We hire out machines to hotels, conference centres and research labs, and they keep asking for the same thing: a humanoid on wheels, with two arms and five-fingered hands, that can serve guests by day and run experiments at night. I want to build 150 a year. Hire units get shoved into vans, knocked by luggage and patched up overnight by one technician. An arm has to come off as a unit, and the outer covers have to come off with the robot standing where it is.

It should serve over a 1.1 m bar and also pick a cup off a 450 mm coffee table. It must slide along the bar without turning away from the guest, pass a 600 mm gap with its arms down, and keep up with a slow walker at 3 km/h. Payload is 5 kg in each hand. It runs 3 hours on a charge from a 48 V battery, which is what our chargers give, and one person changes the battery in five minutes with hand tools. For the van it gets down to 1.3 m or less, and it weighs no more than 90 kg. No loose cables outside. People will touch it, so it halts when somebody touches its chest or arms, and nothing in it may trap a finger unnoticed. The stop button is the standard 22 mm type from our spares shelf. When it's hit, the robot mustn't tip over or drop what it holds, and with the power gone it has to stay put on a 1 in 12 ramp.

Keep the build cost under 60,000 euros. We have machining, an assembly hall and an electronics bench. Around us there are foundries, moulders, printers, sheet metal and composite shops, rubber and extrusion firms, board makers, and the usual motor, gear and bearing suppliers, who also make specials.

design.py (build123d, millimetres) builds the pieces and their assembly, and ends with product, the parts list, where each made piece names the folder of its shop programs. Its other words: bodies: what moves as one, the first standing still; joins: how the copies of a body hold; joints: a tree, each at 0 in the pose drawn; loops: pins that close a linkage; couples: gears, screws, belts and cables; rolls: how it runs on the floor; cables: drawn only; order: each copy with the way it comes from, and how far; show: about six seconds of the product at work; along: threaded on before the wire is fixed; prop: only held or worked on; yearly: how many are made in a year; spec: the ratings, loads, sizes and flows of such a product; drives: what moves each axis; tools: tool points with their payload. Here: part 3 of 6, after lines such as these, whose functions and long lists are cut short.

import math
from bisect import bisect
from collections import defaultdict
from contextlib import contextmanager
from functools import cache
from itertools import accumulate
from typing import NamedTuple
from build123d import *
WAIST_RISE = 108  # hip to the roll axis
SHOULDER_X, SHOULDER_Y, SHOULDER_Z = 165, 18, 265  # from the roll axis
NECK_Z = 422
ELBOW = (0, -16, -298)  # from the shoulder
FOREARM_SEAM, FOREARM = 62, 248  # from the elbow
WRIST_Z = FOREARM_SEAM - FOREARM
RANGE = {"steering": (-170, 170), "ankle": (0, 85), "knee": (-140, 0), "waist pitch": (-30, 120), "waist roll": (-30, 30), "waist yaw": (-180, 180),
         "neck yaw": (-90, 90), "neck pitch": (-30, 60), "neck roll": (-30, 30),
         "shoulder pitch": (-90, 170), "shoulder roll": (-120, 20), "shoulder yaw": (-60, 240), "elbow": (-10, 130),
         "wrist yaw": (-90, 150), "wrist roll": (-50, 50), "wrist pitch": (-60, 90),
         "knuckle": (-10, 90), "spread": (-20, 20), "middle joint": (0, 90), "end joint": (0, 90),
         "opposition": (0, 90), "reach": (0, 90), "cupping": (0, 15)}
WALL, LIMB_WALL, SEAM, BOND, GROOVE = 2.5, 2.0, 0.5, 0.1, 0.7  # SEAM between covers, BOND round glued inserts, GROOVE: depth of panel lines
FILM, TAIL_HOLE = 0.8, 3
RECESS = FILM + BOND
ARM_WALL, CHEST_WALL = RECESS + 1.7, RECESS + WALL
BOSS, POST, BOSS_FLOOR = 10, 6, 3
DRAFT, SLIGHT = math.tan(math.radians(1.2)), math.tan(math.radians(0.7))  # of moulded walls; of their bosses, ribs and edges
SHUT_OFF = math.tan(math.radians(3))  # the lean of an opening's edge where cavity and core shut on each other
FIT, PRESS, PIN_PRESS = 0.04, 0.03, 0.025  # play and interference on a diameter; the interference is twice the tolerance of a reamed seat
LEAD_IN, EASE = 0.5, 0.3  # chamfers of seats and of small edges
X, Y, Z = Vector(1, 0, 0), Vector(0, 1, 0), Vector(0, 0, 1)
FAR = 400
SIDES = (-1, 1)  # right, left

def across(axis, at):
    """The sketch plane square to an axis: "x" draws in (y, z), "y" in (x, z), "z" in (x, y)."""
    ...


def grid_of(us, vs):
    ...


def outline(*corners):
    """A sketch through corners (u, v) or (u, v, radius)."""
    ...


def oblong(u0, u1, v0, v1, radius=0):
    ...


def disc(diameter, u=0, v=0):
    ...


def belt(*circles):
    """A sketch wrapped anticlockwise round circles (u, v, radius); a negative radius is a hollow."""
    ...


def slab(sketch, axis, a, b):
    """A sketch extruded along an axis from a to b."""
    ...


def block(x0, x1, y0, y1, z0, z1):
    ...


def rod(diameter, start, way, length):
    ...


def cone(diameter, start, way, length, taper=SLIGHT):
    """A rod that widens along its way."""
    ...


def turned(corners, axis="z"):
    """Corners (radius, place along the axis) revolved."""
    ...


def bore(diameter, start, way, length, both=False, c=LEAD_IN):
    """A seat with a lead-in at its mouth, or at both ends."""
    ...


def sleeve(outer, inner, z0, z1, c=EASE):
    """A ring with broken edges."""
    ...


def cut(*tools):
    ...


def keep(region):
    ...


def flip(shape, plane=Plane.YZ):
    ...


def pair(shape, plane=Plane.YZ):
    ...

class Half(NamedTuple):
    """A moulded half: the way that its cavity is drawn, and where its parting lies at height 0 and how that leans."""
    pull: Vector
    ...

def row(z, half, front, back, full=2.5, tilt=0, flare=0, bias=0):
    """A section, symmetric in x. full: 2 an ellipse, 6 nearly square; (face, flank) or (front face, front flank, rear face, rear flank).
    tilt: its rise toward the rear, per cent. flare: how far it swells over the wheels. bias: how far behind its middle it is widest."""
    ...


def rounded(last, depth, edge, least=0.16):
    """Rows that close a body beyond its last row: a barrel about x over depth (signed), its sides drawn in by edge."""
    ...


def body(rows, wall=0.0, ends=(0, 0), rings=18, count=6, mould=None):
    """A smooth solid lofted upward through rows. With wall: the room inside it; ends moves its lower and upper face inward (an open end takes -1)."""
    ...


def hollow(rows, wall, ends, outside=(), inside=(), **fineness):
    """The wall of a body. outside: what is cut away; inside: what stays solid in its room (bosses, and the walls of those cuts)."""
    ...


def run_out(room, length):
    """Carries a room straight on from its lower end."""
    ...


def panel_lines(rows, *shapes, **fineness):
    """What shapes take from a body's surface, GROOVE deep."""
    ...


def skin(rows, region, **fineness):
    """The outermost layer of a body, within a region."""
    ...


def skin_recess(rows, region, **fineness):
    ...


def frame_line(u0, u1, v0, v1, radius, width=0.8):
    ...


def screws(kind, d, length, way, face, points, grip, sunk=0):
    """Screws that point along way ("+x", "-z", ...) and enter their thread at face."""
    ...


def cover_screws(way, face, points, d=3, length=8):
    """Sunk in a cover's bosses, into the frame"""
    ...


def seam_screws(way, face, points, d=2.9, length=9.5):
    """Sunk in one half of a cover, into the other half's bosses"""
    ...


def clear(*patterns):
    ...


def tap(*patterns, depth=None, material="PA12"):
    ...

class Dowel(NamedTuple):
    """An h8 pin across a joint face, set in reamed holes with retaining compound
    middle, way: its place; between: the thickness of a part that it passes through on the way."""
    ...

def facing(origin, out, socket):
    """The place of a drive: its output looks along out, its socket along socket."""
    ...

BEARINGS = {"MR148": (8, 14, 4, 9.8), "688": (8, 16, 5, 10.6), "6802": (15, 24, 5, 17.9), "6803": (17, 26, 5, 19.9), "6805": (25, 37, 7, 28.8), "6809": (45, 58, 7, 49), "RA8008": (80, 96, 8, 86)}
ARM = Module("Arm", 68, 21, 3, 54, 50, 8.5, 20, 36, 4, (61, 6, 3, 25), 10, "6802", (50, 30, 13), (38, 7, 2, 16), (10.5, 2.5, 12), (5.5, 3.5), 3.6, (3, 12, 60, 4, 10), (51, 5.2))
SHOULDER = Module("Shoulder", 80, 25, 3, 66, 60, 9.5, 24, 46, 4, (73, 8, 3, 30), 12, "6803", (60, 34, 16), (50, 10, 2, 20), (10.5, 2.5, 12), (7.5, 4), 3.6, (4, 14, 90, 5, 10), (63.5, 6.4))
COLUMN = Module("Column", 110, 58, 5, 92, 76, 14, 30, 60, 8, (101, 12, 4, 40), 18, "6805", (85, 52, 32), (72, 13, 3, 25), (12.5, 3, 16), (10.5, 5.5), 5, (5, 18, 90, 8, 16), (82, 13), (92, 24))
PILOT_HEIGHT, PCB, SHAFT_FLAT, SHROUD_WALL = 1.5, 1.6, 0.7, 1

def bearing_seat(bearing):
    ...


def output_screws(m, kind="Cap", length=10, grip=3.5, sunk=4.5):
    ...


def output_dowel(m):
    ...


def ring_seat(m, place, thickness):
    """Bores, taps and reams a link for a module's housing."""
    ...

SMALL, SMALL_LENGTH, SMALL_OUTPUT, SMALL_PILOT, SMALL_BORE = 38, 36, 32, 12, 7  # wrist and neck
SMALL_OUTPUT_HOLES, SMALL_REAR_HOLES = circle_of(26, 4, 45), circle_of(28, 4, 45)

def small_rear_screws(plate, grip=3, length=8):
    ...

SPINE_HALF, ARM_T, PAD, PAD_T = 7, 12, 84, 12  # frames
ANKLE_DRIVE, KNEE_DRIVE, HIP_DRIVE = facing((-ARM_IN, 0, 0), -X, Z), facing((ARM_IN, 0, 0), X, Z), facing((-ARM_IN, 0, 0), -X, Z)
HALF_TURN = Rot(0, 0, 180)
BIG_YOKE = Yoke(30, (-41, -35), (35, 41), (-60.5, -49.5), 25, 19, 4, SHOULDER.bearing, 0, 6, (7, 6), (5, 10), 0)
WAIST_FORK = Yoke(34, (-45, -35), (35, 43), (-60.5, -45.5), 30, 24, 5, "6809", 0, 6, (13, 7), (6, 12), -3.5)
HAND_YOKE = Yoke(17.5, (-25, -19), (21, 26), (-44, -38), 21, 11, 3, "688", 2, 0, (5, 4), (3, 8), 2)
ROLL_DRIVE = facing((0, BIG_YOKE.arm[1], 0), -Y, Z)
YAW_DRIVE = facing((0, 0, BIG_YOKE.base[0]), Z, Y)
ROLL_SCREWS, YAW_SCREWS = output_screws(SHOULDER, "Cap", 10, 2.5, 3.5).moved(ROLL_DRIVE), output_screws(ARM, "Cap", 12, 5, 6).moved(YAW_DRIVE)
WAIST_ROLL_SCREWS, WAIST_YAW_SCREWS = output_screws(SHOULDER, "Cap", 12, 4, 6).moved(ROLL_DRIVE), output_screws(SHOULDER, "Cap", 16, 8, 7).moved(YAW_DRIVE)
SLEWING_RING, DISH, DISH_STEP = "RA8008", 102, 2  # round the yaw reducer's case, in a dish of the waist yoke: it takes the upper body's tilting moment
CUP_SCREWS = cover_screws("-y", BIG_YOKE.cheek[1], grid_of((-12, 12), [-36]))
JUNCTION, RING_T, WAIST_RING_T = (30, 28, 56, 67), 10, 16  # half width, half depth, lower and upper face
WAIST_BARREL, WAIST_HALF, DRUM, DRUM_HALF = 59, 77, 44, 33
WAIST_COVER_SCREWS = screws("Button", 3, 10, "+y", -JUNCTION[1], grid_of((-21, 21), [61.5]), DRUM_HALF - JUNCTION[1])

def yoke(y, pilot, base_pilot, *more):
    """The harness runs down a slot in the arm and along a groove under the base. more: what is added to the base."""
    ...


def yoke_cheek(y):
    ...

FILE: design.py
def make_yoke():
    with BuildPart() as part:
        add(yoke(BIG_YOKE, SHOULDER.pilot, ARM.pilot))
        cut(output_dowel(SHOULDER).moved(ROLL_DRIVE).seat(1, BIG_YOKE.arm[1] - BIG_YOKE.arm[0]), output_dowel(ARM).moved(YAW_DRIVE).seat(1))
        clear(ROLL_SCREWS, YAW_SCREWS)
        tap(CUP_SCREWS.moved(HALF_TURN), depth=6)
    return part.part


def make_waist_yoke():
    """Its base is a round dish, with a flat for the cheek."""
    y, (_, outside, width, ring) = WAIST_FORK, BEARINGS[SLEWING_RING]
    (low, high), step, seat = y.base, (outside + ring) / 4, outside / 2
    rim = low - DISH_STEP - width - LEAD_IN
    dish = turned([(0, high), (DISH / 2, high), (DISH / 2, rim), (seat + LEAD_IN, rim), (seat, rim + LEAD_IN), (seat, low - DISH_STEP), (step, low - DISH_STEP), (step, low), (0, low)])
    with BuildPart() as part:
        add(yoke(y, SHOULDER.pilot, SHOULDER.pilot, dish.cut(block(-FAR, FAR, y.cheek[0], FAR, low - y.hem - SEAM, 0))))
        cut(output_dowel(SHOULDER).moved(ROLL_DRIVE).seat(1, y.arm[1] - y.arm[0]), output_dowel(SHOULDER).moved(YAW_DRIVE).seat(1))
        clear(WAIST_ROLL_SCREWS, WAIST_YAW_SCREWS)
    return part.part


def make_waist_yoke_cheek():
    return yoke_cheek(WAIST_FORK)


def make_yoke_cheek():
    with BuildPart() as part:
        add(yoke_cheek(BIG_YOKE))
        tap(CUP_SCREWS, depth=6)
    return part.part


WAIST_ROLL_DRIVE = Pos(0, 0, WAIST_RISE) * Rot(0, 120, 0) * ROLL_DRIVE
ROLL_RING = BIG_YOKE.arm[1] - SHOULDER.seat


def make_waist_cross():
    """Two rings at right angles: the pitch drive's below, the roll drive's above."""
    half, deep, low, high = JUNCTION
    with BuildPart() as cross:
        with BuildSketch(across("x", -SPINE_HALF)):
            add(belt((0, 0, COLUMN.case / 2), (deep + 8.5, 52.5, -8.5), (deep, low, 0), (-deep, low, 0), (-deep - 8.5, 52.5, -8.5)))
        extrude(amount=2 * SPINE_HALF)
        add(block(-half, half, -deep, deep, low, high))
        with BuildSketch(across("y", ROLL_RING + WAIST_RING_T)):
            add(belt((0, WAIST_RISE, SHOULDER.case / 2), (-half, high, 0), (half, high, 0)))
        extrude(amount=WAIST_RING_T)
        ring_seat(COLUMN, HIP_DRIVE, 2 * SPINE_HALF)
        ring_seat(SHOULDER, WAIST_ROLL_DRIVE, WAIST_RING_T)
        tap(WAIST_COVER_SCREWS, WAIST_COVER_SCREWS.moved(HALF_TURN))
    return cross.part


def waist_shape(less):
    r, half, drum, deep = WAIST_BARREL - less, WAIST_HALF - less, DRUM - less, DRUM_HALF - less
    barrel = turned([(0, -half), (r, -half, 6 - less), (r, half, 6 - less), (0, half)], "x")
    return barrel.fuse(slab(belt((0, WAIST_RISE, drum), (-drum - 9, 30, 0), (drum + 9, 30, 0)), "y", -deep, deep))


def make_waist_cover():
    with BuildPart() as cover:
        add(waist_shape(0))
        cut(waist_shape(LIMB_WALL), block(-FAR, FAR, -SEAM / 2, FAR, -FAR, FAR), rod(PAD + 4, (-FAR, 0, 0), X, 2 * FAR), rod(SHOULDER.case + 2, (0, 0, WAIST_RISE), -Y, FAR),
            block(-FAR, FAR, -FAR, FAR, WAIST_RISE + 31, FAR))
        add([rod(8, p, Y, WAIST_COVER_SCREWS.grip) for p in WAIST_COVER_SCREWS.seats])
        clear(WAIST_COVER_SCREWS)
    return cover.part


# ---------------------------------------------------------------- chest, drawn about the waist's roll axis
FRAME_FRONT, FRAME_BACK, PLATE_T = -38, 58, 5
UPSIDE_DOWN = Rot(0, 180, 0)
WAIST_YAW_DRIVE = UPSIDE_DOWN * YAW_DRIVE
WAIST_YAW_CASE = Rot(0, 0, -90) * WAIST_YAW_DRIVE
WAIST_BLOCK = (-BIG_YOKE.base[0] - SHOULDER.seat, 14)  # lower face, thickness
SHOULDER_REACH, SHOULDER_BLOCK_T = 66, 12
PITCH_DRIVE = facing((SHOULDER_X - SHOULDER_REACH, SHOULDER_Y, SHOULDER_Z), X, -Y)
SHOULDER_BLOCK_X = SHOULDER_X - SHOULDER_REACH + SHOULDER.seat
NECK_DROP, NECK_BLOCK_T = 92, 10
NECK_YAW_DRIVE = facing((0, 0, NECK_Z - NECK_DROP), Z, Y)
NECK_BLOCK_Z = NECK_Z - NECK_DROP - SMALL_LENGTH
FRAME_HOLES = {"waist": grid_of((-27, 27), [WAIST_BLOCK[0] + WAIST_BLOCK[1] / 2]), "neck": grid_of((-11, 11), [NECK_BLOCK_Z - NECK_BLOCK_T / 2]),
               "left": grid_of([SHOULDER_BLOCK_X - SHOULDER_BLOCK_T / 2], (SHOULDER_Z - 31, SHOULDER_Z + 31))}
FRAME_HOLES["right"] = [(-u, v) for u, v in FRAME_HOLES["left"]]
FRAME_THREAD = {"waist": 6, "neck": 4, "left": 5, "right": 5}
COMPUTER, CHEST_HUB = (48, 50, 138, 218), (44, 20, 160, 212)  # half width, depth, lower and upper end
# The computer's fan draws air up through the open waist and along the fins, and blows it through the back plate and a duct out of the back
FAN, FAN_Z, DUCT, VENT, VENT_PITCH = 62, sum(COMPUTER[2:]) / 2, 76, 4.5, 7
COMPUTER_SCREWS = screws("Button", 4, 12, "-y", FRAME_BACK, grid_of((-35, 35), (FAN_Z - 30, FAN_Z + 30)), PLATE_T)
CHEST_HUB_SCREWS = screws("Button", 4, 12, "+y", FRAME_FRONT, grid_of((-28, 28), (170, 202))[::3], PLATE_T)
BELLY_LENSES, BELLY_LENS, BELLY_WINDOW = (83, 113), 20, 27
BELLY_SCREWS = screws("Button", 3, 10, "-y", FRAME_FRONT - PLATE_T, grid_of([0], (107, 120)), PLATE_T)
MICROPHONES, MICROPHONE_Z, MICROPHONE_BOARD = (-50, -17, 17, 50), 292, (112, 14)
MICROPHONE_PLACE = Pos(0, -70.5, MICROPHONE_Z) * Rot(-90, 0, 0)
SOUND_HOLE, SOUND_DUCT, GASKET, GASKET_GAP = 3, 6, 1.5, 1  # each hole runs on in a duct to a foam ring, which the board squeezes by a third
CHEST_TAIL = (0, -60, 180)
MICROPHONE_SCREWS = screws("Tapping", 2.2, 6.5, "-z", 0, grid_of((-34, 34), [0]), PCB)
# The crease under the breast is a tight blend
CHEST_ROWS = [row(-11, 55, -62, 61, 2.5), row(3, 63, -77, 64.5, 2.5), row(42, 70, -84, 69, 2.6), row(112, 81, -93, 78, (2.6, 2.6, 2.8, 2.8)), row(181, 93, -95.5, 83.5, (2.6, 2.7, 3, 3)),
              row(195, 95.5, -102, 85, (2.45, 2.7, 3.2, 3.2)), row(228, 100, -103, 88, (2.65, 2.9, 4, 4)), row(267, 102, -94, 90, (2.8, 3.3, 5, 5)), row(305, 102, -80, 89, (2.9, 3.4, 4.6, 4.6)),
              row(328, 100, -62, 78, (3, 3.2, 3.4, 3.4)), row(340, 84, -34, 66, 2.8), row(349, 36, 2, 44, 2.5)]
CHEST_FRONT, CHEST_BACK = (Half(Y * sign, -6, 0.072) for sign in SIDES)
CHEST_RINGS, ARMHOLE, HATCH = 42, 129, (54, 84, 22, 54)
CHEST_GATE = Vector(0, -101.6, 225)  # on a flat of the shell's crown, which keeps its vestige clear of the skin
NECK_FLANK = (46.7, 22)  # under the skin the neck's opening leans out toward the parting: from that half width, over that length
CHEST_COVER_SCREWS = cover_screws("-y", FRAME_BACK + PLATE_T, grid_of((-14, 14), [112]) + grid_of((-48, 48), [268])).drafted()
CHEST_SEAM_SCREWS = seam_screws("-y", -8, grid_of((-58, 58), [82]) + grid_of((-80, 80), [190])).drafted()
SLEEVE_ROWS = [row(312, 48, -72, 76, (2.3, 2.6, 2.3, 2), bias=15), row(338, 48, -65, 74, (2.3, 2.6, 2.3, 2), bias=14), row(362, 45, -53, 55, 2.2, 10, bias=8), row(384, 44, -48, 46, 2.1, 24), row(405, 43, -46, 44, 2.1, 36)]
SLEEVE_WALL = 1.2


def frame_screws(name, back=False):
    d = FRAME_THREAD[name]
    return screws("Button", d, 16 if d > 5 else 12, "-y" if back else "+y", FRAME_BACK if back else FRAME_FRONT, FRAME_HOLES[name], PLATE_T)


def chest_plate(y, window):
    top, half = SHOULDER_Z + 39, SHOULDER_BLOCK_X + 1
    side = [(35, WAIST_BLOCK[0], 4), (40, 140, 10), (half, 225, 15), (half, top, 6)]
    with BuildPart() as plate:
        with BuildSketch(across("y", y + PLATE_T)):
            add(outline(*side, *[(-u, v, r) for u, v, r in side[::-1]]))
            add(oblong(-38, 38, 216, 274, 12), mode=Mode.SUBTRACT)
            add(window, mode=Mode.SUBTRACT)
        extrude(amount=PLATE_T)
    return plate.part


def make_chest_front_plate():
    with BuildPart() as plate:
        add(chest_plate(FRAME_FRONT - PLATE_T, oblong(-18, 18, 140, 204, 10)))
        clear(*map(frame_screws, FRAME_HOLES), CHEST_HUB_SCREWS, BELLY_SCREWS)
    return plate.part


def make_chest_back_plate():
    with BuildPart() as plate:
        add(chest_plate(FRAME_BACK, disc(FAN, 0, FAN_Z)))
        clear(*(frame_screws(name, back=True) for name in FRAME_HOLES), COMPUTER_SCREWS)
        tap(CHEST_COVER_SCREWS, depth=PLATE_T)
    return plate.part


def make_waist_block():
    with BuildPart() as part:
        with BuildSketch(Plane.XY.offset(WAIST_BLOCK[0])):
            add(outline((-35, FRAME_FRONT, 3), (35, FRAME_FRONT, 3), (42, -10, 10), (42, 10, 10), (35, FRAME_BACK, 3), (-35, FRAME_BACK, 3), (-42, 10, 10), (-42, -10, 10)))
        extrude(amount=WAIST_BLOCK[1])
        ring_seat(SHOULDER, WAIST_YAW_CASE, WAIST_BLOCK[1])
        tap(frame_screws("waist"), frame_screws("waist", back=True))
    return part.part


def make_shoulder_block():
    with BuildPart() as part:
        with BuildSketch(across("x", SHOULDER_BLOCK_X)):
            add(oblong(FRAME_FRONT, FRAME_BACK, SHOULDER_Z - 40, SHOULDER_Z + 40, 3))
            add(belt((-28, SHOULDER_Z - 18, 5), (-28, SHOULDER_Z + 18, 5)), mode=Mode.SUBTRACT)
        extrude(amount=-SHOULDER_BLOCK_T)
        ring_seat(SHOULDER, PITCH_DRIVE, SHOULDER_BLOCK_T)
        tap(frame_screws("left"), frame_screws("left", back=True))
    return part.part


def make_neck_block():
    with BuildPart() as part:
        with BuildSketch(Plane.XY.offset(NECK_BLOCK_Z)):
            add(oblong(-19, 19, FRAME_FRONT, FRAME_BACK, 3))
            Circle(5, mode=Mode.SUBTRACT)
            add(oblong(-12, 12, 22, 44, 6), mode=Mode.SUBTRACT)
        extrude(amount=-NECK_BLOCK_T)
        clear(small_rear_screws(NECK_BLOCK_T).moved(NECK_YAW_DRIVE))
        tap(frame_screws("neck"), frame_screws("neck", back=True))
    return part.part

def make_computer():
    """Module, upright fins, and over them a fan in its frame."""
    half, depth, low, high = COMPUTER
    with BuildPart() as part:
        add(slab(oblong(-half, half, low, high, 4), "y", FRAME_BACK - depth, FRAME_BACK))
        cut(*(block(x - 2.5, x + 2.5, FRAME_BACK - 34, FRAME_BACK - 12, low, high) for x in range(-40, 41, 8)), slab(disc(FAN, 0, FAN_Z).cut(disc(26, 0, FAN_Z)).face(), "y", FRAME_BACK - 13, FRAME_BACK))
        tap(COMPUTER_SCREWS)
    return part.part


def make_chest_hub():
    half, depth, low, high = CHEST_HUB
    with BuildPart() as part:
        add(slab(oblong(-half, half, low, high, 3), "y", FRAME_FRONT, FRAME_FRONT + depth))
        tap(CHEST_HUB_SCREWS)
    return part.part


def make_belly_camera():
    face = FRAME_FRONT - PLATE_T
    with BuildPart() as part:
        add(slab(belt(*[(0, z, 11) for z in BELLY_LENSES]), "y", face - 12, face - 38))
        add(block(-8, 8, face - 12, face, 101, 125))
        for z, reach in zip(BELLY_LENSES, (89, 92)):
            add(Pos(0, 0, z) * turned([(0, face - 38), (BELLY_LENS / 2 - 0.3, face - 38), (BELLY_LENS / 2 - 0.3, -reach), (7, -reach), (6, 1.5 - reach), (0, -reach)], "y"))
        tap(BELLY_SCREWS)
    return part.part


def make_microphone_board():
    with BuildPart() as board:
        with BuildSketch():
            Rectangle(*MICROPHONE_BOARD)
            with Locations(*[(p.X, p.Y) for p in MICROPHONE_SCREWS.seats]):
                Circle(1.35, mode=Mode.SUBTRACT)
        extrude(amount=PCB)
    return board.part


def belly_window(less=0.0):
    return slab(belt(*[(0, z, BELLY_WINDOW / 2 - less) for z in BELLY_LENSES]), "y", -FAR, -50)


def chest_openings(half, more=0.0):
    """For the arms and the neck, and an arch on each side of the waist."""
    arch = outline((-40 - more, -30), (40 + more, -30), (40 + more, 7.5 + more, 14), (half.at(8), 10 + more), (-40 - more, 7.5 + more, 14))
    return [*pair(slab(half.mouth(ARMHOLE / 2 + more, SHOULDER_Y, SHOULDER_Z), "x", 80, 150)), body(SLEEVE_ROWS, -BOND - more, rings=8), slab(arch, "x", -FAR, FAR)]


def sound_holes(more=0.0):
    return [cone(SOUND_HOLE + more, (x, -90, MICROPHONE_Z), Y, 30) for x in MICROPHONES]


def neck_flanks(more=0.0):
    (half, run), y = NECK_FLANK, CHEST_FRONT.at(CHEST_ROWS[-1][0])
    side = [(half + more, y - run - more), (half + more + 2 * run * SHUT_OFF, y + run)]
    return slab(outline(*side, *[(-u, v) for u, v in side[::-1]]), "z", SLEEVE_ROWS[1][0] - more, FAR)


def make_chest_shell():
    """It lies under the skin."""
    shape, pattern = dict(rings=CHEST_RINGS, mould=CHEST_FRONT), MICROPHONE_SCREWS.moved(MICROPHONE_PLACE)
    ducts = [cone(SOUND_DUCT, (x, MICROPHONE_PLACE.position.Y - GASKET_GAP, MICROPHONE_Z), -Y, 30) for x in MICROPHONES]
    flat, pad = (block(-FAR, FAR, -FAR, CHEST_GATE.Y + wall, 0, FAR) for wall in (0, WALL))
    room = body(CHEST_ROWS, CHEST_WALL, (-0.3, CHEST_WALL), **shape).cut(*CHEST_SEAM_SCREWS.posts(), *pattern.drafted().posts(5), *ducts, pad)
    with BuildPart() as shell:
        add(body(CHEST_ROWS, RECESS, (0, RECESS), **shape).cut(room, *chest_openings(CHEST_FRONT)), clean=False)
        cut(CHEST_FRONT.behind(), neck_flanks(), flat, belly_window(), *sound_holes(), rod(TAIL_HOLE, CHEST_TAIL, -Y, 60), *CHEST_SEAM_SCREWS.tapped(material="PC-ABS"), *pattern.tapped(material="PC-ABS"))
    return shell.part


def make_microphone_gasket():
    with BuildPart() as ring:
        with BuildSketch():
            Circle(SOUND_DUCT / 2)
            Circle(SOUND_HOLE / 2, mode=Mode.SUBTRACT)
        extrude(amount=GASKET)
    return ring.part


def make_back_shell():
    shape, hatches = dict(rings=CHEST_RINGS, mould=CHEST_BACK), pair(slab(frame_line(*HATCH, 8, 1), "z", 320, FAR))
    mouth = (0, FRAME_BACK + PLATE_T + SEAM, FAN_Z)
    duct = cone(DUCT + LIMB_WALL, mouth, Y, 60).cut(cone(DUCT, mouth, Y, 60, -SLIGHT))
    chords = {FAN_Z + z: math.sqrt((DUCT / 2 - VENT / 2 - 0.5) ** 2 - z * z) for z in (VENT_PITCH * (k - 4.5) for k in range(10))}
    vents = [slab(belt((-half, z, VENT / 2), (half, z, VENT / 2)), "y", 60, FAR) for z, half in chords.items()]
    with BuildPart() as shell:
        add(hollow(CHEST_ROWS, WALL, (-0.3, WALL), chest_openings(CHEST_BACK), [*CHEST_COVER_SCREWS.bosses(), *CHEST_SEAM_SCREWS.bosses(), duct], **shape), clean=False)
        cut(CHEST_BACK.behind().cut(*CHEST_SEAM_SCREWS.bosses(BOSS + 2)), panel_lines(CHEST_ROWS, *hatches, **shape), *vents, *CHEST_SEAM_SCREWS.clearance(), *CHEST_COVER_SCREWS.clearance())
    return shell.part


def make_belly_window():
    with BuildPart() as window:
        add(hollow(CHEST_ROWS, CHEST_WALL, (-0.3, CHEST_WALL), rings=CHEST_RINGS, mould=CHEST_FRONT), clean=False)
        keep(belly_window(BOND).cut(*(rod(BELLY_LENS, (0, 0, z), -Y, FAR) for z in BELLY_LENSES)))
    return window.part


def make_chest_skin():
    with BuildPart() as film:
        add(hollow(CHEST_ROWS, FILM, (-0.3, FILM), chest_openings(CHEST_FRONT), rings=CHEST_RINGS, mould=CHEST_FRONT), clean=False)
        cut(CHEST_FRONT.behind(), belly_window(), *sound_holes())
    return film.part


def make_neck_sleeve():
    """Slit in front, so that it opens round the neck and comes off with the back shell."""
    with BuildPart() as part:
        add(hollow(SLEEVE_ROWS, SLEEVE_WALL, (-1, -1), rings=8), clean=False)
        cut(block(-BOND, BOND, -FAR, 0, 0, 2 * FAR))
    return part.part


# ---------------------------------------------------------------- neck and head, drawn about the neck's centre
NOD_Y = -16  # the pitch axis lies ahead of the yaw axis, so that the bowed head clears the chest
POST_X, GIMBAL_Y, BRACKET_T, FOOT_T, POST_FOOT = 20, NOD_Y - 26, 5, 4, 7
POST_BEND, POST_THROAT, POST_WIDTH = (-4, -38), 10, 20  # the post bends back round the chin: the bend's centre, inner radius and width
NECK_POST_SCREWS = screws("Button", 3, 12, "-z", -NECK_DROP, SMALL_OUTPUT_HOLES, POST_FOOT)
NECK_PITCH_DRIVE, NECK_ROLL_DRIVE = facing((POST_X - SMALL_LENGTH, NOD_Y, 0), -X, Z), facing((0, GIMBAL_Y, 0), Y, Z)
HEAD_PLATE_Y, HEAD_PLATE_T = GIMBAL_Y - SMALL_LENGTH, 4
EYE_X, EYE_Z, EYE, VISOR_HALF, VISOR_END = 29.5, 36, 25, 18, -102
HEAD_ROWS = [row(-28, 36, -87, 8), row(-17, 56, -111, 28), row(6, 74, -129, 47), row(30, 83, -135, 57, 2.5, 1), row(52, 85, -138, 59, 2.5, 2.5), row(68, 82, -136, 56, 2.5, 4.5), row(81, 74, -127, 47, 2.45, 6),
             row(91, 60, -111, 31, 2.35, 7), row(98, 41, -88, 7, 2.2, 7), row(102, 14, -57, -25, 2.1, 7)]
HEAD_SPLIT = Pos(0, 30, 38) * Rot(-17, 0, 0)  # the seam behind the head
CHIN_ROWS = [row(-30, 62.5, -117.4, 34.5), row(-12, 50.8, -105.7, 22.8)]  # the seam under the head is a cone, square to the wall
NAPE_TOP, NAPE_LAND = 12, [(14, -14), (22, -7), (38, 2.3, 60)]  # the top of the neck's opening, and the land on its rear edge, from the side
CAMERA_SCREWS = screws("Button", 3, 10, "-y", HEAD_PLATE_Y - HEAD_PLATE_T, grid_of((-30, 30), [EYE_Z]), HEAD_PLATE_T)
FACE_SCREWS = screws("Tapping", 2.9, 13, "-y", HEAD_PLATE_Y - HEAD_PLATE_T, grid_of((-27, 27), (8, 66)), HEAD_PLATE_T)
HEAD_SEAM_SCREWS = seam_screws("-y", -SEAM / 2, grid_of((-56, 56), [0]))


def foot_screws():
    return screws("Button", 3, 10, "-z", 0, SMALL_OUTPUT_HOLES, FOOT_T)


def make_neck_post():
    with BuildPart() as part:
        with BuildSketch(Plane.XY.offset(-NECK_DROP)):
            add(belt((0, 0, 17), (POST_X, -10, 0), (POST_X, 10, 0)))
        extrude(amount=POST_FOOT)
        with BuildSketch(across("x", POST_X)):
            add(belt((NOD_Y, 0, 18.5), (*POST_BEND, -POST_THROAT), (0, 9 - NECK_DROP, 10), (-10, -NECK_DROP, 0), (10, -NECK_DROP, 0), (20, 9 - NECK_DROP, -10), (*POST_BEND, POST_THROAT + POST_WIDTH)))
            with Locations((NOD_Y, 0)):
                Circle(5, mode=Mode.SUBTRACT)
        extrude(amount=BRACKET_T)
        cut(bore(SMALL_PILOT, (0, 0, -NECK_DROP), Z, POST_FOOT))
        clear(NECK_POST_SCREWS, small_rear_screws(BRACKET_T).moved(NECK_PITCH_DRIVE))
    return part.part


def make_neck_gimbal():
    x = POST_X - SMALL_LENGTH
    with BuildPart() as part:
        with BuildSketch(across("x", x)):
            add(belt((NOD_Y, 0, 17), (GIMBAL_Y, 17, 0), (GIMBAL_Y, -17, 0)))
        extrude(amount=-FOOT_T)
        with BuildSketch(across("y", GIMBAL_Y + FOOT_T)):
            add(belt((0, 0, 17), (x - 1, 17, 0), (x - 1, -17, 0)))
        extrude(amount=FOOT_T)
        cut(*(place * bore(SMALL_PILOT, (0, 0, 0), Z, FOOT_T) for place in (NECK_PITCH_DRIVE, NECK_ROLL_DRIVE)))
        clear(foot_screws().moved(NECK_PITCH_DRIVE), foot_screws().moved(NECK_ROLL_DRIVE))
    return part.part


def head_plate_screws():
    return small_rear_screws(HEAD_PLATE_T, HEAD_PLATE_T, 10).moved(NECK_ROLL_DRIVE)


def make_head_plate():
    with BuildPart() as plate:
        with BuildSketch(across("y", HEAD_PLATE_Y)):
            add(outline((-16, -16, 6), (16, -16, 6), (37, 6, 8), (37, 73, 8), (-37, 73, 8), (-37, 6, 8)))
            Circle(4, mode=Mode.SUBTRACT)
            add(oblong(-18, 18, 24, 62, 8), mode=Mode.SUBTRACT)
        extrude(amount=HEAD_PLATE_T)
        clear(head_plate_screws(), CAMERA_SCREWS, FACE_SCREWS)
    return plate.part


def make_stereo_camera():
    face = HEAD_PLATE_Y - HEAD_PLATE_T
    with BuildPart() as part:
        add(slab(oblong(-44, 44, EYE_Z - 14, EYE_Z + 14, 8), "y", face, face - 34))
        lens = turned([(0, face - 34), (EYE / 2 - 0.3, face - 34), (EYE / 2 - 0.3, -126), (10, -126), (8, -123), (6, -123), (4, -124.4), (0, -125)], "y")
        add([Pos(side * EYE_X, 0, EYE_Z) * lens for side in SIDES])
        add(slab(oblong(-5.7, 5.7, EYE_Z + 2.3, EYE_Z + 9.7, 1), "y", face - 34, -135))
        tap(CAMERA_SCREWS)
    return part.part


def visor_band(less=0.0):
    return slab(belt((VISOR_END, EYE_Z, VISOR_HALF - less), (-170, EYE_Z, VISOR_HALF - less)), "x", -FAR, FAR)


def eye_plate(less=0.0):
    return slab(belt(*[(side * (EYE_X + 7), EYE_Z, VISOR_HALF - 2.5 - less) for side in SIDES]), "y", -FAR, -60)


@cache
def head_wall():
    lugs = [HEAD_SPLIT * b for b in pair(block(51, FAR, -14, FAR, -5, 5))]
    face_bosses = [rod(8, p + FACE_SCREWS.way * FACE_SCREWS.grip, -Y, 100) for p in FACE_SCREWS.seats]
    return hollow(HEAD_ROWS, LIMB_WALL, (LIMB_WALL, LIMB_WALL), [slab(oblong(-48, 48, -54, 52, 46), "z", -60, NAPE_TOP)], lugs + face_bosses, rings=18)


def make_head_shell():
    ear = outline((-30, 38), (2, 48, 3), (16, 72), (-10, 64, 3))
    rims = [Face(ear.outer_wire().offset_2d(by)) for by in (3.8, 3)]
    ears = [*pair(slab(ear, "x", 50, FAR)), *pair(slab(rims[0].cut(rims[1]).face(), "x", 50, FAR))]
    grille = [rod(1.4, (-FAR, y + 0.7 * k, z + 3 * k), X, 2 * FAR) for y, z in ((-14, 48), (-9, 50), (-4, 52), (1, 54)) for k in range(4)]
    with BuildPart() as shell:
        add(head_wall(), clean=False)
        cut(HEAD_SPLIT * block(-FAR, FAR, -SEAM / 2, FAR, -FAR, FAR), body(CHIN_ROWS, rings=2), visor_band(), panel_lines(HEAD_ROWS, *ears, visor_band(-2), rings=18), *grille,
            *FACE_SCREWS.tapped(material="resin"), *HEAD_SEAM_SCREWS.moved(HEAD_SPLIT).tapped(material="resin"))
    return shell.part


def make_chin():
    with BuildPart() as chin:
        add(head_wall(), clean=False)
        keep(body(CHIN_ROWS, rings=2))
    return chin.part


def make_head_cap():
    with BuildPart() as shell:
        add(head_wall(), clean=False)
        cut(HEAD_SPLIT * block(-FAR, FAR, -FAR, SEAM / 2, -FAR, FAR).cut(*HEAD_SEAM_SCREWS.pads(7)), *HEAD_SEAM_SCREWS.moved(HEAD_SPLIT).clearance())
        cut(slab(outline(*NAPE_LAND, (48, NAPE_TOP), (60, NAPE_TOP), (60, NAPE_LAND[0][1])), "x", -FAR, FAR))
    return shell.part


def make_visor():
    lights = pair(slab(belt((-110, EYE_Z, 1.5), (-99, EYE_Z, 1.5)), "x", 55, FAR))
    with BuildPart() as visor:
        add(head_wall(), clean=False)
        keep(visor_band(BOND).cut(eye_plate()))
        cut(panel_lines(HEAD_ROWS, *lights, rings=18))
    return visor.part


def make_eye_plate():
    holes = [*(rod(EYE, (side * EYE_X, 0, EYE_Z), -Y, FAR) for side in SIDES), slab(oblong(-6, 6, EYE_Z + 2, EYE_Z + 10, 1), "y", -FAR, 0)]
    with BuildPart() as plate:
        add(head_wall(), clean=False)
        keep(eye_plate(BOND))
        add([rod(EYE + 3, (side * EYE_X, -118, EYE_Z), -Y, 30) & body(HEAD_ROWS, LIMB_WALL / 2, rings=18) for side in SIDES], clean=False)
        cut(*holes, panel_lines(HEAD_ROWS, *(rod(EYE + 4, (side * EYE_X, 0, EYE_Z), -Y, FAR) for side in SIDES), rings=18))
    return plate.part


# ---------------------------------------------------------------- shoulder, drawn about its centre with outward toward +x
BRACKET_FOOT, CAP_BARREL, CAP_HALF, CAP_FLANGE, HORN, ARM_SEAM = 8, 48, 33, 63, 45, -60
PITCH_OUTPUT = facing((-SHOULDER_REACH, 0, 0), X, Z)
PITCH_SCREWS = output_screws(SHOULDER, length=12).moved(PITCH_OUTPUT)
SHOULDER_ROLL_DRIVE = facing(ROLL_DRIVE.position, -Y, -X)
STEM_HALF, ARMPIT, CAP_BEVEL = 27, 43, (7, 4.5)  # width and depth of the bevel at each end of the barrel
CAP_SCREWS = cover_screws("+z", -STEM_HALF, [(-52, ROLL_RING + RING_T / 2)])
CAP_SEAM_SCREWS = seam_screws("+z", SEAM / 2, grid_of([-52], (-26, 26)))  # cap, cup and elbow cover close round their frames in halves
CUP_SEAM_SCREWS = seam_screws("-y", -SEAM / 2, grid_of((-32, 32), [-54]), 2.2)
CUP_LAND = 0.8  # inside its lower rim
CUP_FULL = (4.5, 6, 3.2, 3.2)
CUP_ROWS = [row(ARM_SEAM, 46.5, -41, 41, 2.6), row(-44, 49, -42, 43, (3, 3.4, 2.8, 2.8)), row(-22, 52, -46, 51, CUP_FULL), row(0, 53, -49, 53, CUP_FULL), row(22, 51, -48, 50, CUP_FULL),
            row(38, 47, -40, 40, CUP_FULL), row(48, 41, -26, 24, CUP_FULL)]


def make_shoulder_bracket():
    root = BRACKET_FOOT - SHOULDER_REACH
    with BuildPart() as bracket:
        with BuildSketch(across("x", -SHOULDER_REACH)):
            Circle(SHOULDER.output / 2)
            Rectangle(SHOULDER.output, 2 * STEM_HALF, mode=Mode.INTERSECT)
        extrude(amount=BRACKET_FOOT)
        with BuildSketch(across("y", ROLL_RING + RING_T)):
            add(belt((0, 0, SHOULDER.case / 2), (-34, STEM_HALF + 8.5, -8.5), (root, STEM_HALF, 0), (root, -STEM_HALF, 0), (-34, -STEM_HALF - 8.5, -8.5)))
        extrude(amount=RING_T)
        ring_seat(SHOULDER, SHOULDER_ROLL_DRIVE, RING_T)
        cut(bore(SHOULDER.pilot, (-SHOULDER_REACH, 0, 0), X, 3), rod(SHOULDER.tube - 2, (-SHOULDER_REACH, 0, 0), X, 20), output_dowel(SHOULDER).moved(PITCH_OUTPUT).seat(1))
        clear(PITCH_SCREWS)
        tap(CAP_SCREWS)
    return bracket.part


def cup_sweep(more):
    """What the shoulder cup passes over between the ends of its roll."""
    low, high = RANGE["shoulder roll"]
    at = lambda angle, x, z: (lambda p: (p.X, p.Z))((Rot(0, angle, 0) * Pos(x, 0, z)).position)
    inner, floor = -ARMPIT - more, BIG_YOKE.base[1] + 1 + more
    sides = belt((0, 0, HORN + 2 + more), (*at(high, -32 - more, -150), 0), (200, -100, 0), (*at(low, 47 + more, -150), 0))
    middle = outline(at(high, inner, floor), at(high, inner, -150), (200, -100), at(low, 60 + more, -150), at(low, 60 + more, -8 + more), (0, 0), at(high, 0, floor))
    r, (width, depth) = CAP_BARREL - more, CAP_BEVEL
    flank = [(r, 10, 150), (r - 1, CAP_HALF - width), (r - depth, CAP_HALF), (r - depth, FAR), (0, FAR)]
    barrel = turned([*[(c[0], -c[1], *c[2:]) for c in flank[::-1]], *flank], "y")
    return [slab(middle, "y", -FAR / 2, FAR / 2).cut(barrel), *pair(slab(sides, "y", CAP_HALF - more, FAR / 2), Plane.XZ)]


def cap_shape(less):
    """A flared neck from the chest that ends in the roll drive's barrel."""
    r, back = CAP_FLANGE - less, -SHOULDER_REACH - 7 - less
    neck = turned([(0, back), (r, back), (r, -56 - less, 3 - less), (54 - less, -50 - less, 8 + less), (54 - less, -20), (62 - less, 60), (0, 60)], "x")
    return neck.cut(*cup_sweep(less)).solid()


def yoke_relief(more=0.0):
    """For the fillet of the yoke, at the end of its roll."""
    face, floor, root, half = BIG_YOKE.arm[1], BIG_YOKE.base[1], BIG_YOKE.root + 1 + more, BIG_YOKE.half + more
    return Rot(0, RANGE["shoulder roll"][1], 0) * slab(outline((face, floor), (face + root, floor), (face, floor + root)), "x", -half, half)


@cache
def cap_wall():
    room = cap_shape(LIMB_WALL).cut(*CAP_SEAM_SCREWS.columns(8), *CAP_SCREWS.bosses(), yoke_relief(LIMB_WALL))
    return cap_shape(0).cut(room, rod(SHOULDER.case + 2, (0, -FAR, 0), Y, 2 * FAR), rod(SHOULDER.output + 1, (-SHOULDER_REACH, 0, 0), X, BRACKET_FOOT + 0.4))


def make_upper_shoulder_cap():
    with BuildPart() as cap:
        add(cap_wall(), clean=False)
        cut(block(-FAR, FAR, -FAR, FAR, -FAR, SEAM / 2), *CAP_SEAM_SCREWS.tapped())
    return cap.part


def make_lower_shoulder_cap():
    """It has a vent in the armpit, and one edge is eased for the fillet of the yoke."""
    armpit = Rot(0, RANGE["shoulder roll"][1], 0)
    vent = [slab(frame_line(-28, 28, -69, -57, 5.9), "x", -ARMPIT - GROOVE, 0), *(block(-ARMPIT - LIMB_WALL - 0.5, 0, y - 0.6, y + 0.6, -66, -60) for y in range(-21, 22, 3))]
    with BuildPart() as cap:
        add(cap_wall(), clean=False)
        cut(*(armpit * s for s in vent), yoke_relief())
        cut(block(-FAR, FAR, -FAR, FAR, -SEAM / 2, FAR).cut(*CAP_SEAM_SCREWS.pads(7)), *CAP_SEAM_SCREWS.clearance(), *CAP_SCREWS.clearance())
    return cap.part


@cache
def cup(rear):
    """Half of the left shoulder's fork, whose horns cover the yoke."""
    turn, gap, sign = Rot(0, 0, -90), CAP_HALF + 1, 1 if rear else -1
    horn = outline((-HORN, ARM_SEAM - 1), (60, ARM_SEAM - 1), (60, -12), (HORN - 2, -12, 5), (HORN - 2, HORN - 1, HORN - 3), (-HORN, HORN - 1, HORN - 3))
    middle = outline((-60, BIG_YOKE.base[1] - 0.5), (0, BIG_YOKE.base[1] - 0.5), (0, -12), (70, -12), (70, 70), (-60, 70))
    solid = [*CUP_SCREWS.bosses(diameter=9), *CUP_SEAM_SCREWS.columns(7), slab(oblong(-70, 70, -12, 70).cut(disc(2 * (HORN - 5))).face(), "y", sign * gap, sign * FAR)]
    room = turn * body(CUP_ROWS, LIMB_WALL, (CUP_LAND, -1), rings=12)
    with BuildPart() as part:
        add(turn * body(CUP_ROWS, rings=12), clean=False)
        keep(slab(horn, "y", sign * SEAM / 2, sign * FAR).fuse(*CUP_SEAM_SCREWS.pads(6)) if rear else slab(horn, "y", -SEAM / 2, -FAR))
        cut(room.cut(*solid), run_out(room, 2 * CUP_LAND), slab(middle, "y", -gap, gap), rod(2 * CAP_BARREL + 2, (0, -gap, 0), Y, 2 * gap))
        cut(*(CUP_SCREWS.clearance() + CUP_SEAM_SCREWS.clearance() if rear else CUP_SEAM_SCREWS.tapped()))
    return part.part


def make_left_front_cup():
    return cup(False)


def make_left_rear_cup():
    return cup(True)


def make_right_front_cup():
    return mirror(cup(False), Plane.YZ)


def make_right_rear_cup():
    return mirror(cup(True), Plane.YZ)


# ---------------------------------------------------------------- upper arm, drawn about the shoulder's centre
ARM_BLOCK = (30, 34, BIG_YOKE.base[0] + ARM.seat, 36)  # half width, half depth, upper face, length
ARM_PLATE_T, ARM_PLATE_HALF, ELBOW_EYE = 6, 22, 24
TIE = (10, 22, -222, -208)  # front, back, lower and upper face
ELBOW_DRIVE = facing((-ARM_BLOCK[0], 0, 0), -X, -Z)
ELBOW_SCREWS = output_screws(ARM, "Button", 10, 3.5, 2.5).moved(Pos(ELBOW) * ELBOW_DRIVE)
ARM_PLATE_SCREWS = screws("Button", 4, 10, "+x", -ARM_BLOCK[0], grid_of((-16, 16), (-97, -115)), 3.5, 2.5)
ARM_PLATE_DOWELS = [Dowel(5, 10, Vector(-ARM_BLOCK[0], y, -106), X) for y in (-18, 18)]  # they take the elbow's torque
TIE_SCREWS = screws("Button", 4, 10, "+x", -ARM_BLOCK[0], [(sum(TIE[:2]) / 2, sum(TIE[2:]) / 2)], 3.5, 2.5)
ARM_COVER_SCREWS = [cover_screws("-y", y, [(-9, z)]) for y, z in ((ARM_BLOCK[1], -97), (TIE[1], sum(TIE[2:]) / 2))]
ELBOW_ROW = row(ELBOW[2], 43, -63, 31, 3.1)
UPPER_ARM_ROWS = [*rounded(ELBOW_ROW, -47, 17), ELBOW_ROW, row(-265, 43, -57, 41, 3.1), row(-228, 43, -49, 48, 2.9), row(-150, 42.5, -46, 48, 2.7), row(ARM_SEAM - 1, 41, -46.5, 46.5, 2.6)]
ELBOW_BARREL, ELBOW_HALF, POCKET_BACK, POCKET_TOP = 38, 24.5, -15, 92
UPPER_ARM_TAIL, PANEL_LINE = (12, -130), 0.8
HORN_TIP, ELBOW_LIP = (32, 13, 5), (27, 15.5, 17)  # the bare tip: reach, half length, corner; the lip behind the slot: half width, drop under the elbow, corner


def arm_plate_profile(more=0.0):
    _, y, z = ELBOW
    h, top = ARM_PLATE_HALF + more, ARM_BLOCK[2] - 6 + more
    return belt((y, z, ELBOW_EYE + more), (h - 30, -232, 30), (h - 5, top - 5, 5), (5 - h, top - 5, 5), (12 - h, -112, 12), (-52 - more, -160, -40), (-52 - more, -215, -40))


def arm_plate():
    with BuildPart() as plate:
        with BuildSketch(across("x", -ARM_BLOCK[0])):
            add(arm_plate_profile())
            add(belt((5, -135, 8), (5, -192, 8)), mode=Mode.SUBTRACT)
        extrude(amount=-ARM_PLATE_T)
        clear(ARM_PLATE_SCREWS, TIE_SCREWS)
    return plate.part


def make_arm_drive_plate():
    _, y, z = ELBOW
    with BuildPart() as plate:
        add(arm_plate())
        cut(bore(ARM.pilot, (-ARM_BLOCK[0], y, z), -X, ARM_PLATE_T), slab(belt((y, z, 3), (y, z + 42, 3)), "x", -FAR, 0),
            output_dowel(ARM).moved(Pos(ELBOW) * ELBOW_DRIVE).seat(1, ARM_PLATE_T), *(pin.seat(-1, ARM_PLATE_T) for pin in ARM_PLATE_DOWELS))
        clear(ELBOW_SCREWS)
    return plate.part


def make_arm_idler_plate():
    outside = BEARINGS[ARM.bearing][1]
    with BuildPart() as plate:
        add(flip(arm_plate()))
        cut(bore(bearing_seat(ARM.bearing), (ARM_BLOCK[0], *ELBOW[1:]), X, ARM.width), rod(outside - 3, (0, *ELBOW[1:]), X, FAR))
    return plate.part


def make_arm_block():
    """A notch in its back lets the plug reach the yaw drive's socket."""
    (half, deep, top, length), half_plug = ARM_BLOCK, ARM.shroud[0] / 2 + 1
    with BuildPart() as part:
        with BuildSketch(Plane.XY.offset(top)):
            RectangleRounded(2 * half, 2 * deep, 10)
        extrude(amount=-length)
        ring_seat(ARM, YAW_DRIVE, length)
        tap(ARM_PLATE_SCREWS, ARM_PLATE_SCREWS.mirrored(), depth=12)
        tap(ARM_COVER_SCREWS[0], ARM_COVER_SCREWS[0].mirrored())
        cut(slab(oblong(-half_plug, half_plug, top - length - 9, BIG_YOKE.base[0] + ARM.socket.Z + 4.5, 4.5), "y", 20, deep), *(pin.drilled(1) for pin in ARM_PLATE_DOWELS))
    return part.part


def make_arm_tie():
    with BuildPart() as tie:
        with BuildSketch(across("x", -ARM_BLOCK[0])):
            add(oblong(*TIE))
        extrude(amount=2 * ARM_BLOCK[0])
        tap(TIE_SCREWS, TIE_SCREWS.mirrored(), ARM_COVER_SCREWS[1], ARM_COVER_SCREWS[1].mirrored())
    return tie.part


def elbow_cone(more):
    return turned([(0, -FOREARM_SEAM + SEAM - more), (35.5 + more, -FOREARM_SEAM + SEAM - more), (34 + more, -58), (ELBOW_HALF - 0.5 + more, -47), (0, -47)])


def elbow_fork(more=0.0):
    """The slot that the forearm swings in, with the pocket over it."""
    half, r = ELBOW_HALF + 1 + more, ELBOW_BARREL + 1.5 + more
    swing = slab(belt((0, 0, r), (-24, 57 + more, 0), (-80, 57, 0), (-80, -80, 0), (r + 14, -80, 0)), "x", -half, half)
    pocket = slab(oblong(-half, half, 0, POCKET_TOP + more, 7 + more), "y", -FAR, POCKET_BACK + more)
    return [Pos(ELBOW) * s for s in (swing, pocket)]


def upper_arm_skinned(less=0.0):
    """All of the half at -x but the vent, the pocket's rim and the horn's tip."""
    (_, y, z), wide = ELBOW, ELBOW_HALF + 4.7 + less
    rim = slab(oblong(-wide, wide, z - 60, z + POCKET_TOP + 5.2 + less, 9.2 + less), "y", -FAR, y + less)
    vent = slab(oblong(-29.2 - less, 29.2 + less, ARM_SEAM - 13.2 - less, ARM_SEAM + 9, 6.2 + less), "y", -FAR, 0)
    reach, half, corner = (size + less for size in HORN_TIP)
    tip = slab(oblong(-reach, reach, y - half, y + half, corner), "z", -FAR, z)
    return block(-FAR, -SEAM / 2 * (less > 0), -FAR, FAR, z - 50, 0).cut(rim, vent, tip)


def elbow_land():
    """Blunts the lip behind the forearm's slot."""
    (half, drop, corner), z = ELBOW_LIP, ELBOW[2]
    return slab(oblong(-ELBOW_HALF - 1, ELBOW_HALF + 1, z - 2 * drop, z).cut(oblong(-half, half, z - drop, 0, corner)).face(), "y", 0, FAR)


def elbow_sweep():
    return Pos(ELBOW) * Rot(-RANGE["elbow"][1], 0, 0) * elbow_cone(1)


@cache
def upper_arm_shell():
    """The half at -x."""
    (_, y, z), (tail_x, tail_z) = ELBOW, UPPER_ARM_TAIL
    bosses = [b for s in ARM_COVER_SCREWS for b in s.bosses()]
    slits = [block(x, x + 1.2, -FAR, 0, ARM_SEAM - 10, ARM_SEAM - 5) for x in range(-22, -1, 3)]
    keyhole = [slab(arm_plate_profile(0.7), "x", -ARM_BLOCK[0], 1), rod(ARM.case + 3, (-ARM_BLOCK[0], y, z), X, FAR)]
    with BuildPart() as shell:
        add(hollow(UPPER_ARM_ROWS, ARM_WALL, (LIMB_WALL, -1), [*elbow_fork(), block(-SEAM / 2, FAR, -FAR, FAR, -FAR, 0)], [*elbow_fork(LIMB_WALL), *bosses], rings=20), clean=False)
        cut(*keyhole, *slits, elbow_sweep(), elbow_land(), rod(TAIL_HOLE, (-tail_x, 0, tail_z), Y, FAR), *(hole for s in ARM_COVER_SCREWS for hole in s.clearance()))
        cut(skin_recess(UPPER_ARM_ROWS, upper_arm_skinned(), rings=20))
    return shell.part


def make_upper_arm_shell_a():
    return upper_arm_shell()


def make_upper_arm_shell_b():
    return mirror(upper_arm_shell(), Plane.YZ)


@cache
def upper_arm_skin():
    with BuildPart() as film:
        add(skin(UPPER_ARM_ROWS, upper_arm_skinned(PANEL_LINE), rings=20), clean=False)
        cut(*elbow_fork(), elbow_sweep(), elbow_land(), *(hole for s in ARM_COVER_SCREWS for hole in s.clearance()))
    return film.part


def make_upper_arm_skin_a():
    return upper_arm_skin()


def make_upper_arm_skin_b():
    return mirror(upper_arm_skin(), Plane.YZ)


# ---------------------------------------------------------------- elbow, drawn about its axis
ELBOW_RING, ELBOW_RING_T, ELBOW_STEM = -ARM_BLOCK[0] - ARM.seat, 8, 15
ELBOW_WAY = SMALL_BORE + 1.5  # the bush in it passes the wrist's plugs
BELL_FLOOR = 3
ELBOW_FOOT_SCREWS = screws("Button", 3, 12, "-z", -FOREARM_SEAM - BELL_FLOOR, SMALL_OUTPUT_HOLES, FOOT_T + BELL_FLOOR)
ELBOW_COVER_SCREWS = cover_screws("-y", ELBOW_STEM, [(ELBOW_RING + ELBOW_RING_T / 2, -46)])
ELBOW_SEAM_SCREWS = seam_screws("-y", -SEAM / 2, [(-14, -46), (16, -50)], 2.2)


def make_elbow_bracket():
    side = [(ELBOW_STEM, FOOT_T - FOREARM_SEAM, 0), (ELBOW_STEM + 6.5, -34.5, -6.5)]
    with BuildPart() as bracket:
        with BuildSketch(Plane.XY.offset(-FOREARM_SEAM)):
            Circle(17)
            Rectangle(34, 2 * ELBOW_STEM, mode=Mode.INTERSECT)
        extrude(amount=FOOT_T)
        with BuildSketch(across("x", ELBOW_RING)):
            add(belt((0, 0, ARM.case / 2), *[(-u, v, r) for u, v, r in side[::-1]], *side))
        extrude(amount=ELBOW_RING_T)
        ring_seat(ARM, ELBOW_DRIVE, ELBOW_RING_T)
        cut(bore(SMALL_PILOT, (0, 0, -FOREARM_SEAM), Z, 2.5), rod(ELBOW_WAY, (0, 0, -FOREARM_SEAM), Z, 12))
        clear(ELBOW_FOOT_SCREWS)
        tap(ELBOW_COVER_SCREWS)
    return bracket.part

def make_elbow_bush():
    """Lines the bracket's hole, where the cable twists with the forearm."""
    with BuildPart() as bush:
        add(sleeve(ELBOW_WAY - FIT, SMALL_BORE, 0, 3, 0.1))
    return bush.part


@cache
def elbow_wall():
    shape = lambda less: slab(belt((0, 0, ELBOW_BARREL - less), (less - 25, -56, 0), (25 - less, -56, 0)), "x", less - ELBOW_HALF, ELBOW_HALF - less)
    room = shape(LIMB_WALL).fuse(elbow_cone(-LIMB_WALL), rod(2 * 33.5, (0, 0, -FOREARM_SEAM - 1), Z, 4)).cut(*ELBOW_COVER_SCREWS.bosses(diameter=8), *ELBOW_SEAM_SCREWS.columns(7))
    return shape(0).fuse(elbow_cone(0)).cut(room, rod(ARM.case + 3, (-FAR, 0, 0), X, 2 * FAR))


def make_elbow_front_cover():
    with BuildPart() as cover:
        add(elbow_wall())
        cut(block(-FAR, FAR, -SEAM / 2, FAR, -FAR, FAR), Rot(-20, 0, 0) * slab(oblong(-10, 10, -6, 9, 5), "y", -FAR, -30), *ELBOW_SEAM_SCREWS.tapped())
    return cover.part


def make_elbow_rear_cover():
    with BuildPart() as cover:
        add(elbow_wall())
        cut(block(-FAR, FAR, -FAR, SEAM / 2, -FAR, FAR).cut(*ELBOW_SEAM_SCREWS.pads(6)), *ELBOW_SEAM_SCREWS.clearance(), *ELBOW_COVER_SCREWS.clearance())
    return cover.part


# ---------------------------------------------------------------- forearm, drawn about the seam behind the elbow
FOREARM_IN, FOREARM_PLATE_T, FOREARM_BLOCK_T, WRIST_BEARING, YAW_BEARING = 27, 5, 21, "MR148", "6809"
WRIST_YAW_DRIVE, FOREARM_TOP = Pos(0, 0, -BELL_FLOOR), -BELL_FLOOR - SMALL_LENGTH
YAW_BEARING_Z = FOREARM_TOP + 2
CRANK_Z, CRANK, CROSS_HALF, ROD_T, PIN, PIN_GRIP = -96, 13, 23.5, 2.5, 5, 4.2  # two rods push and pull: 450 N each at rated torque and full roll
ROD_LENGTH = CRANK_Z - WRIST_Z
WRIST_ROLL_DRIVE = facing((0, FOREARM_IN - SMALL_LENGTH, 0), -Y, Z)
WRIST_PITCH_DRIVE = facing((HAND_YOKE.arm[1], 0, 0), -X, Z)
FOREARM_PLATE_SCREWS = screws("Button", 4, 10, "+y", -FOREARM_IN, grid_of((-8, 8), (FOREARM_TOP - 6, FOREARM_TOP - 16.5)), 2.5, 2.5)
FOREARM_COVER_SCREWS = cover_screws("-y", FOREARM_IN + FOREARM_PLATE_T, [(0, -68)])
FOREARM_SEAM_SCREWS = seam_screws("-y", -SEAM / 2, grid_of((-25, 25), [-62]) + [(-21, -128)])
WRIST_ROW = row(WRIST_Z, 29, -36, 36, 2.9)
FOREARM_ROWS = [*rounded(WRIST_ROW, -33, 17, 0.4), WRIST_ROW, row(-145, 30.5, -35.5, 35, 2.9), row(-90, 36, -41, 38.5, 2.8), row(-28, 38, -46, 39, 2.5), row(-12, 37, -42, 38, 2.3), row(-SEAM, 35.5, -35.5, 35.5, 2)]
FOREARM_TAIL_X, RETURN_WAY = 22, 14  # the skins' tails; the hole by which a lead comes back to the yaw actuator
WRIST_SWEEP, WRIST_OPENING, HORN_HALF, HORN_GAP = 37, 39.5, 16, 27  # an open fork, in which the cuff rolls


def make_forearm_block():
    """Its collar centres the yaw actuator, and is the journal of the yaw bearing."""
    journal, _, width, ring = BEARINGS[YAW_BEARING]
    with BuildPart() as part:
        with BuildSketch(Plane.XY.offset(FOREARM_TOP)):
            RectangleRounded(32, 2 * FOREARM_IN, 3)
        extrude(amount=-FOREARM_BLOCK_T)
        add([rod(ring - 1, (0, 0, YAW_BEARING_Z), -Z, 5), rod(journal - FIT, (0, 0, YAW_BEARING_Z), Z, width)])
        cut(bore(SMALL, (0, 0, YAW_BEARING_Z + width), -Z, YAW_BEARING_Z + width - FOREARM_TOP), rod(10, (0, 0, FOREARM_TOP), -Z, FOREARM_BLOCK_T),
            rod(SMALL_BORE, (0, RETURN_WAY, FOREARM_TOP), -Z, FOREARM_BLOCK_T))
        clear(small_rear_screws(FOREARM_BLOCK_T).moved(WRIST_YAW_DRIVE))
        tap(FOREARM_PLATE_SCREWS, FOREARM_PLATE_SCREWS.moved(HALF_TURN))
    return part.part


def make_wrist_yaw_bell():
    """Clamped under the elbow bracket, it reaches round the actuator to the yaw bearing, which takes the forearm's tilting moment off the actuator."""
    _, outside, width, _ = BEARINGS[YAW_BEARING]
    seat, top, neck, pilot, way, c = (outside + FIT) / 2, YAW_BEARING_Z + width, SMALL / 2 + 1, SMALL_PILOT / 2, SMALL_BORE / 2, EASE
    with BuildPart() as bell:
        with BuildSketch(Plane.XZ):
            add(outline((way, PILOT_HEIGHT), (pilot - FIT / 2 - c, PILOT_HEIGHT), (pilot - FIT / 2, PILOT_HEIGHT - c), (pilot - FIT / 2, 0), (neck + 2 - c, 0), (neck + 2, -c), (neck + 2, top + 12), (seat + 2, top + 1),
                        (seat + 2, YAW_BEARING_Z), (seat + LEAD_IN, YAW_BEARING_Z), (seat, YAW_BEARING_Z + LEAD_IN), (seat, top), (seat - 2, top), (seat - 2, top + 2), (neck, top + 10.5), (neck, -BELL_FLOOR),
                        (pilot + c, -BELL_FLOOR), (pilot, c - BELL_FLOOR), (pilot, PILOT_HEIGHT + 0.2 - BELL_FLOOR), (way, PILOT_HEIGHT + 0.2 - BELL_FLOOR)))
        revolve(axis=Axis.Z)
        clear(ELBOW_FOOT_SCREWS.moved(Pos(0, 0, FOREARM_SEAM)))
    return bell.part


def crank_drive_screws():
    return small_rear_screws(FOREARM_PLATE_T, 2.5).moved(Pos(0, 0, CRANK_Z) * WRIST_ROLL_DRIVE)


def make_forearm_plate():
    """The rear one carries the crank's actuator; the front one is the same piece, and keeps the rods on their pins."""
    _, outside, width, _ = BEARINGS[WRIST_BEARING]
    with BuildPart() as plate:
        with BuildSketch(across("y", FOREARM_IN + FOREARM_PLATE_T)):
            add(belt((-2, WRIST_Z, 9.5), (2, WRIST_Z, 9.5), (29, -140, -20), (10, -106, 5), (10, FOREARM_TOP - 5, 5), (-10, FOREARM_TOP - 5, 5), (-10, -106, 5), (-29, -140, -20)))
        extrude(amount=FOREARM_PLATE_T)
        cut(bore(bearing_seat(WRIST_BEARING), (0, FOREARM_IN, WRIST_Z), Y, width), rod(outside - 2, (0, 0, WRIST_Z), Y, FAR))
        clear(FOREARM_PLATE_SCREWS.moved(HALF_TURN), crank_drive_screws())
        tap(FOREARM_COVER_SCREWS, depth=FOREARM_PLATE_T)
    return plate.part
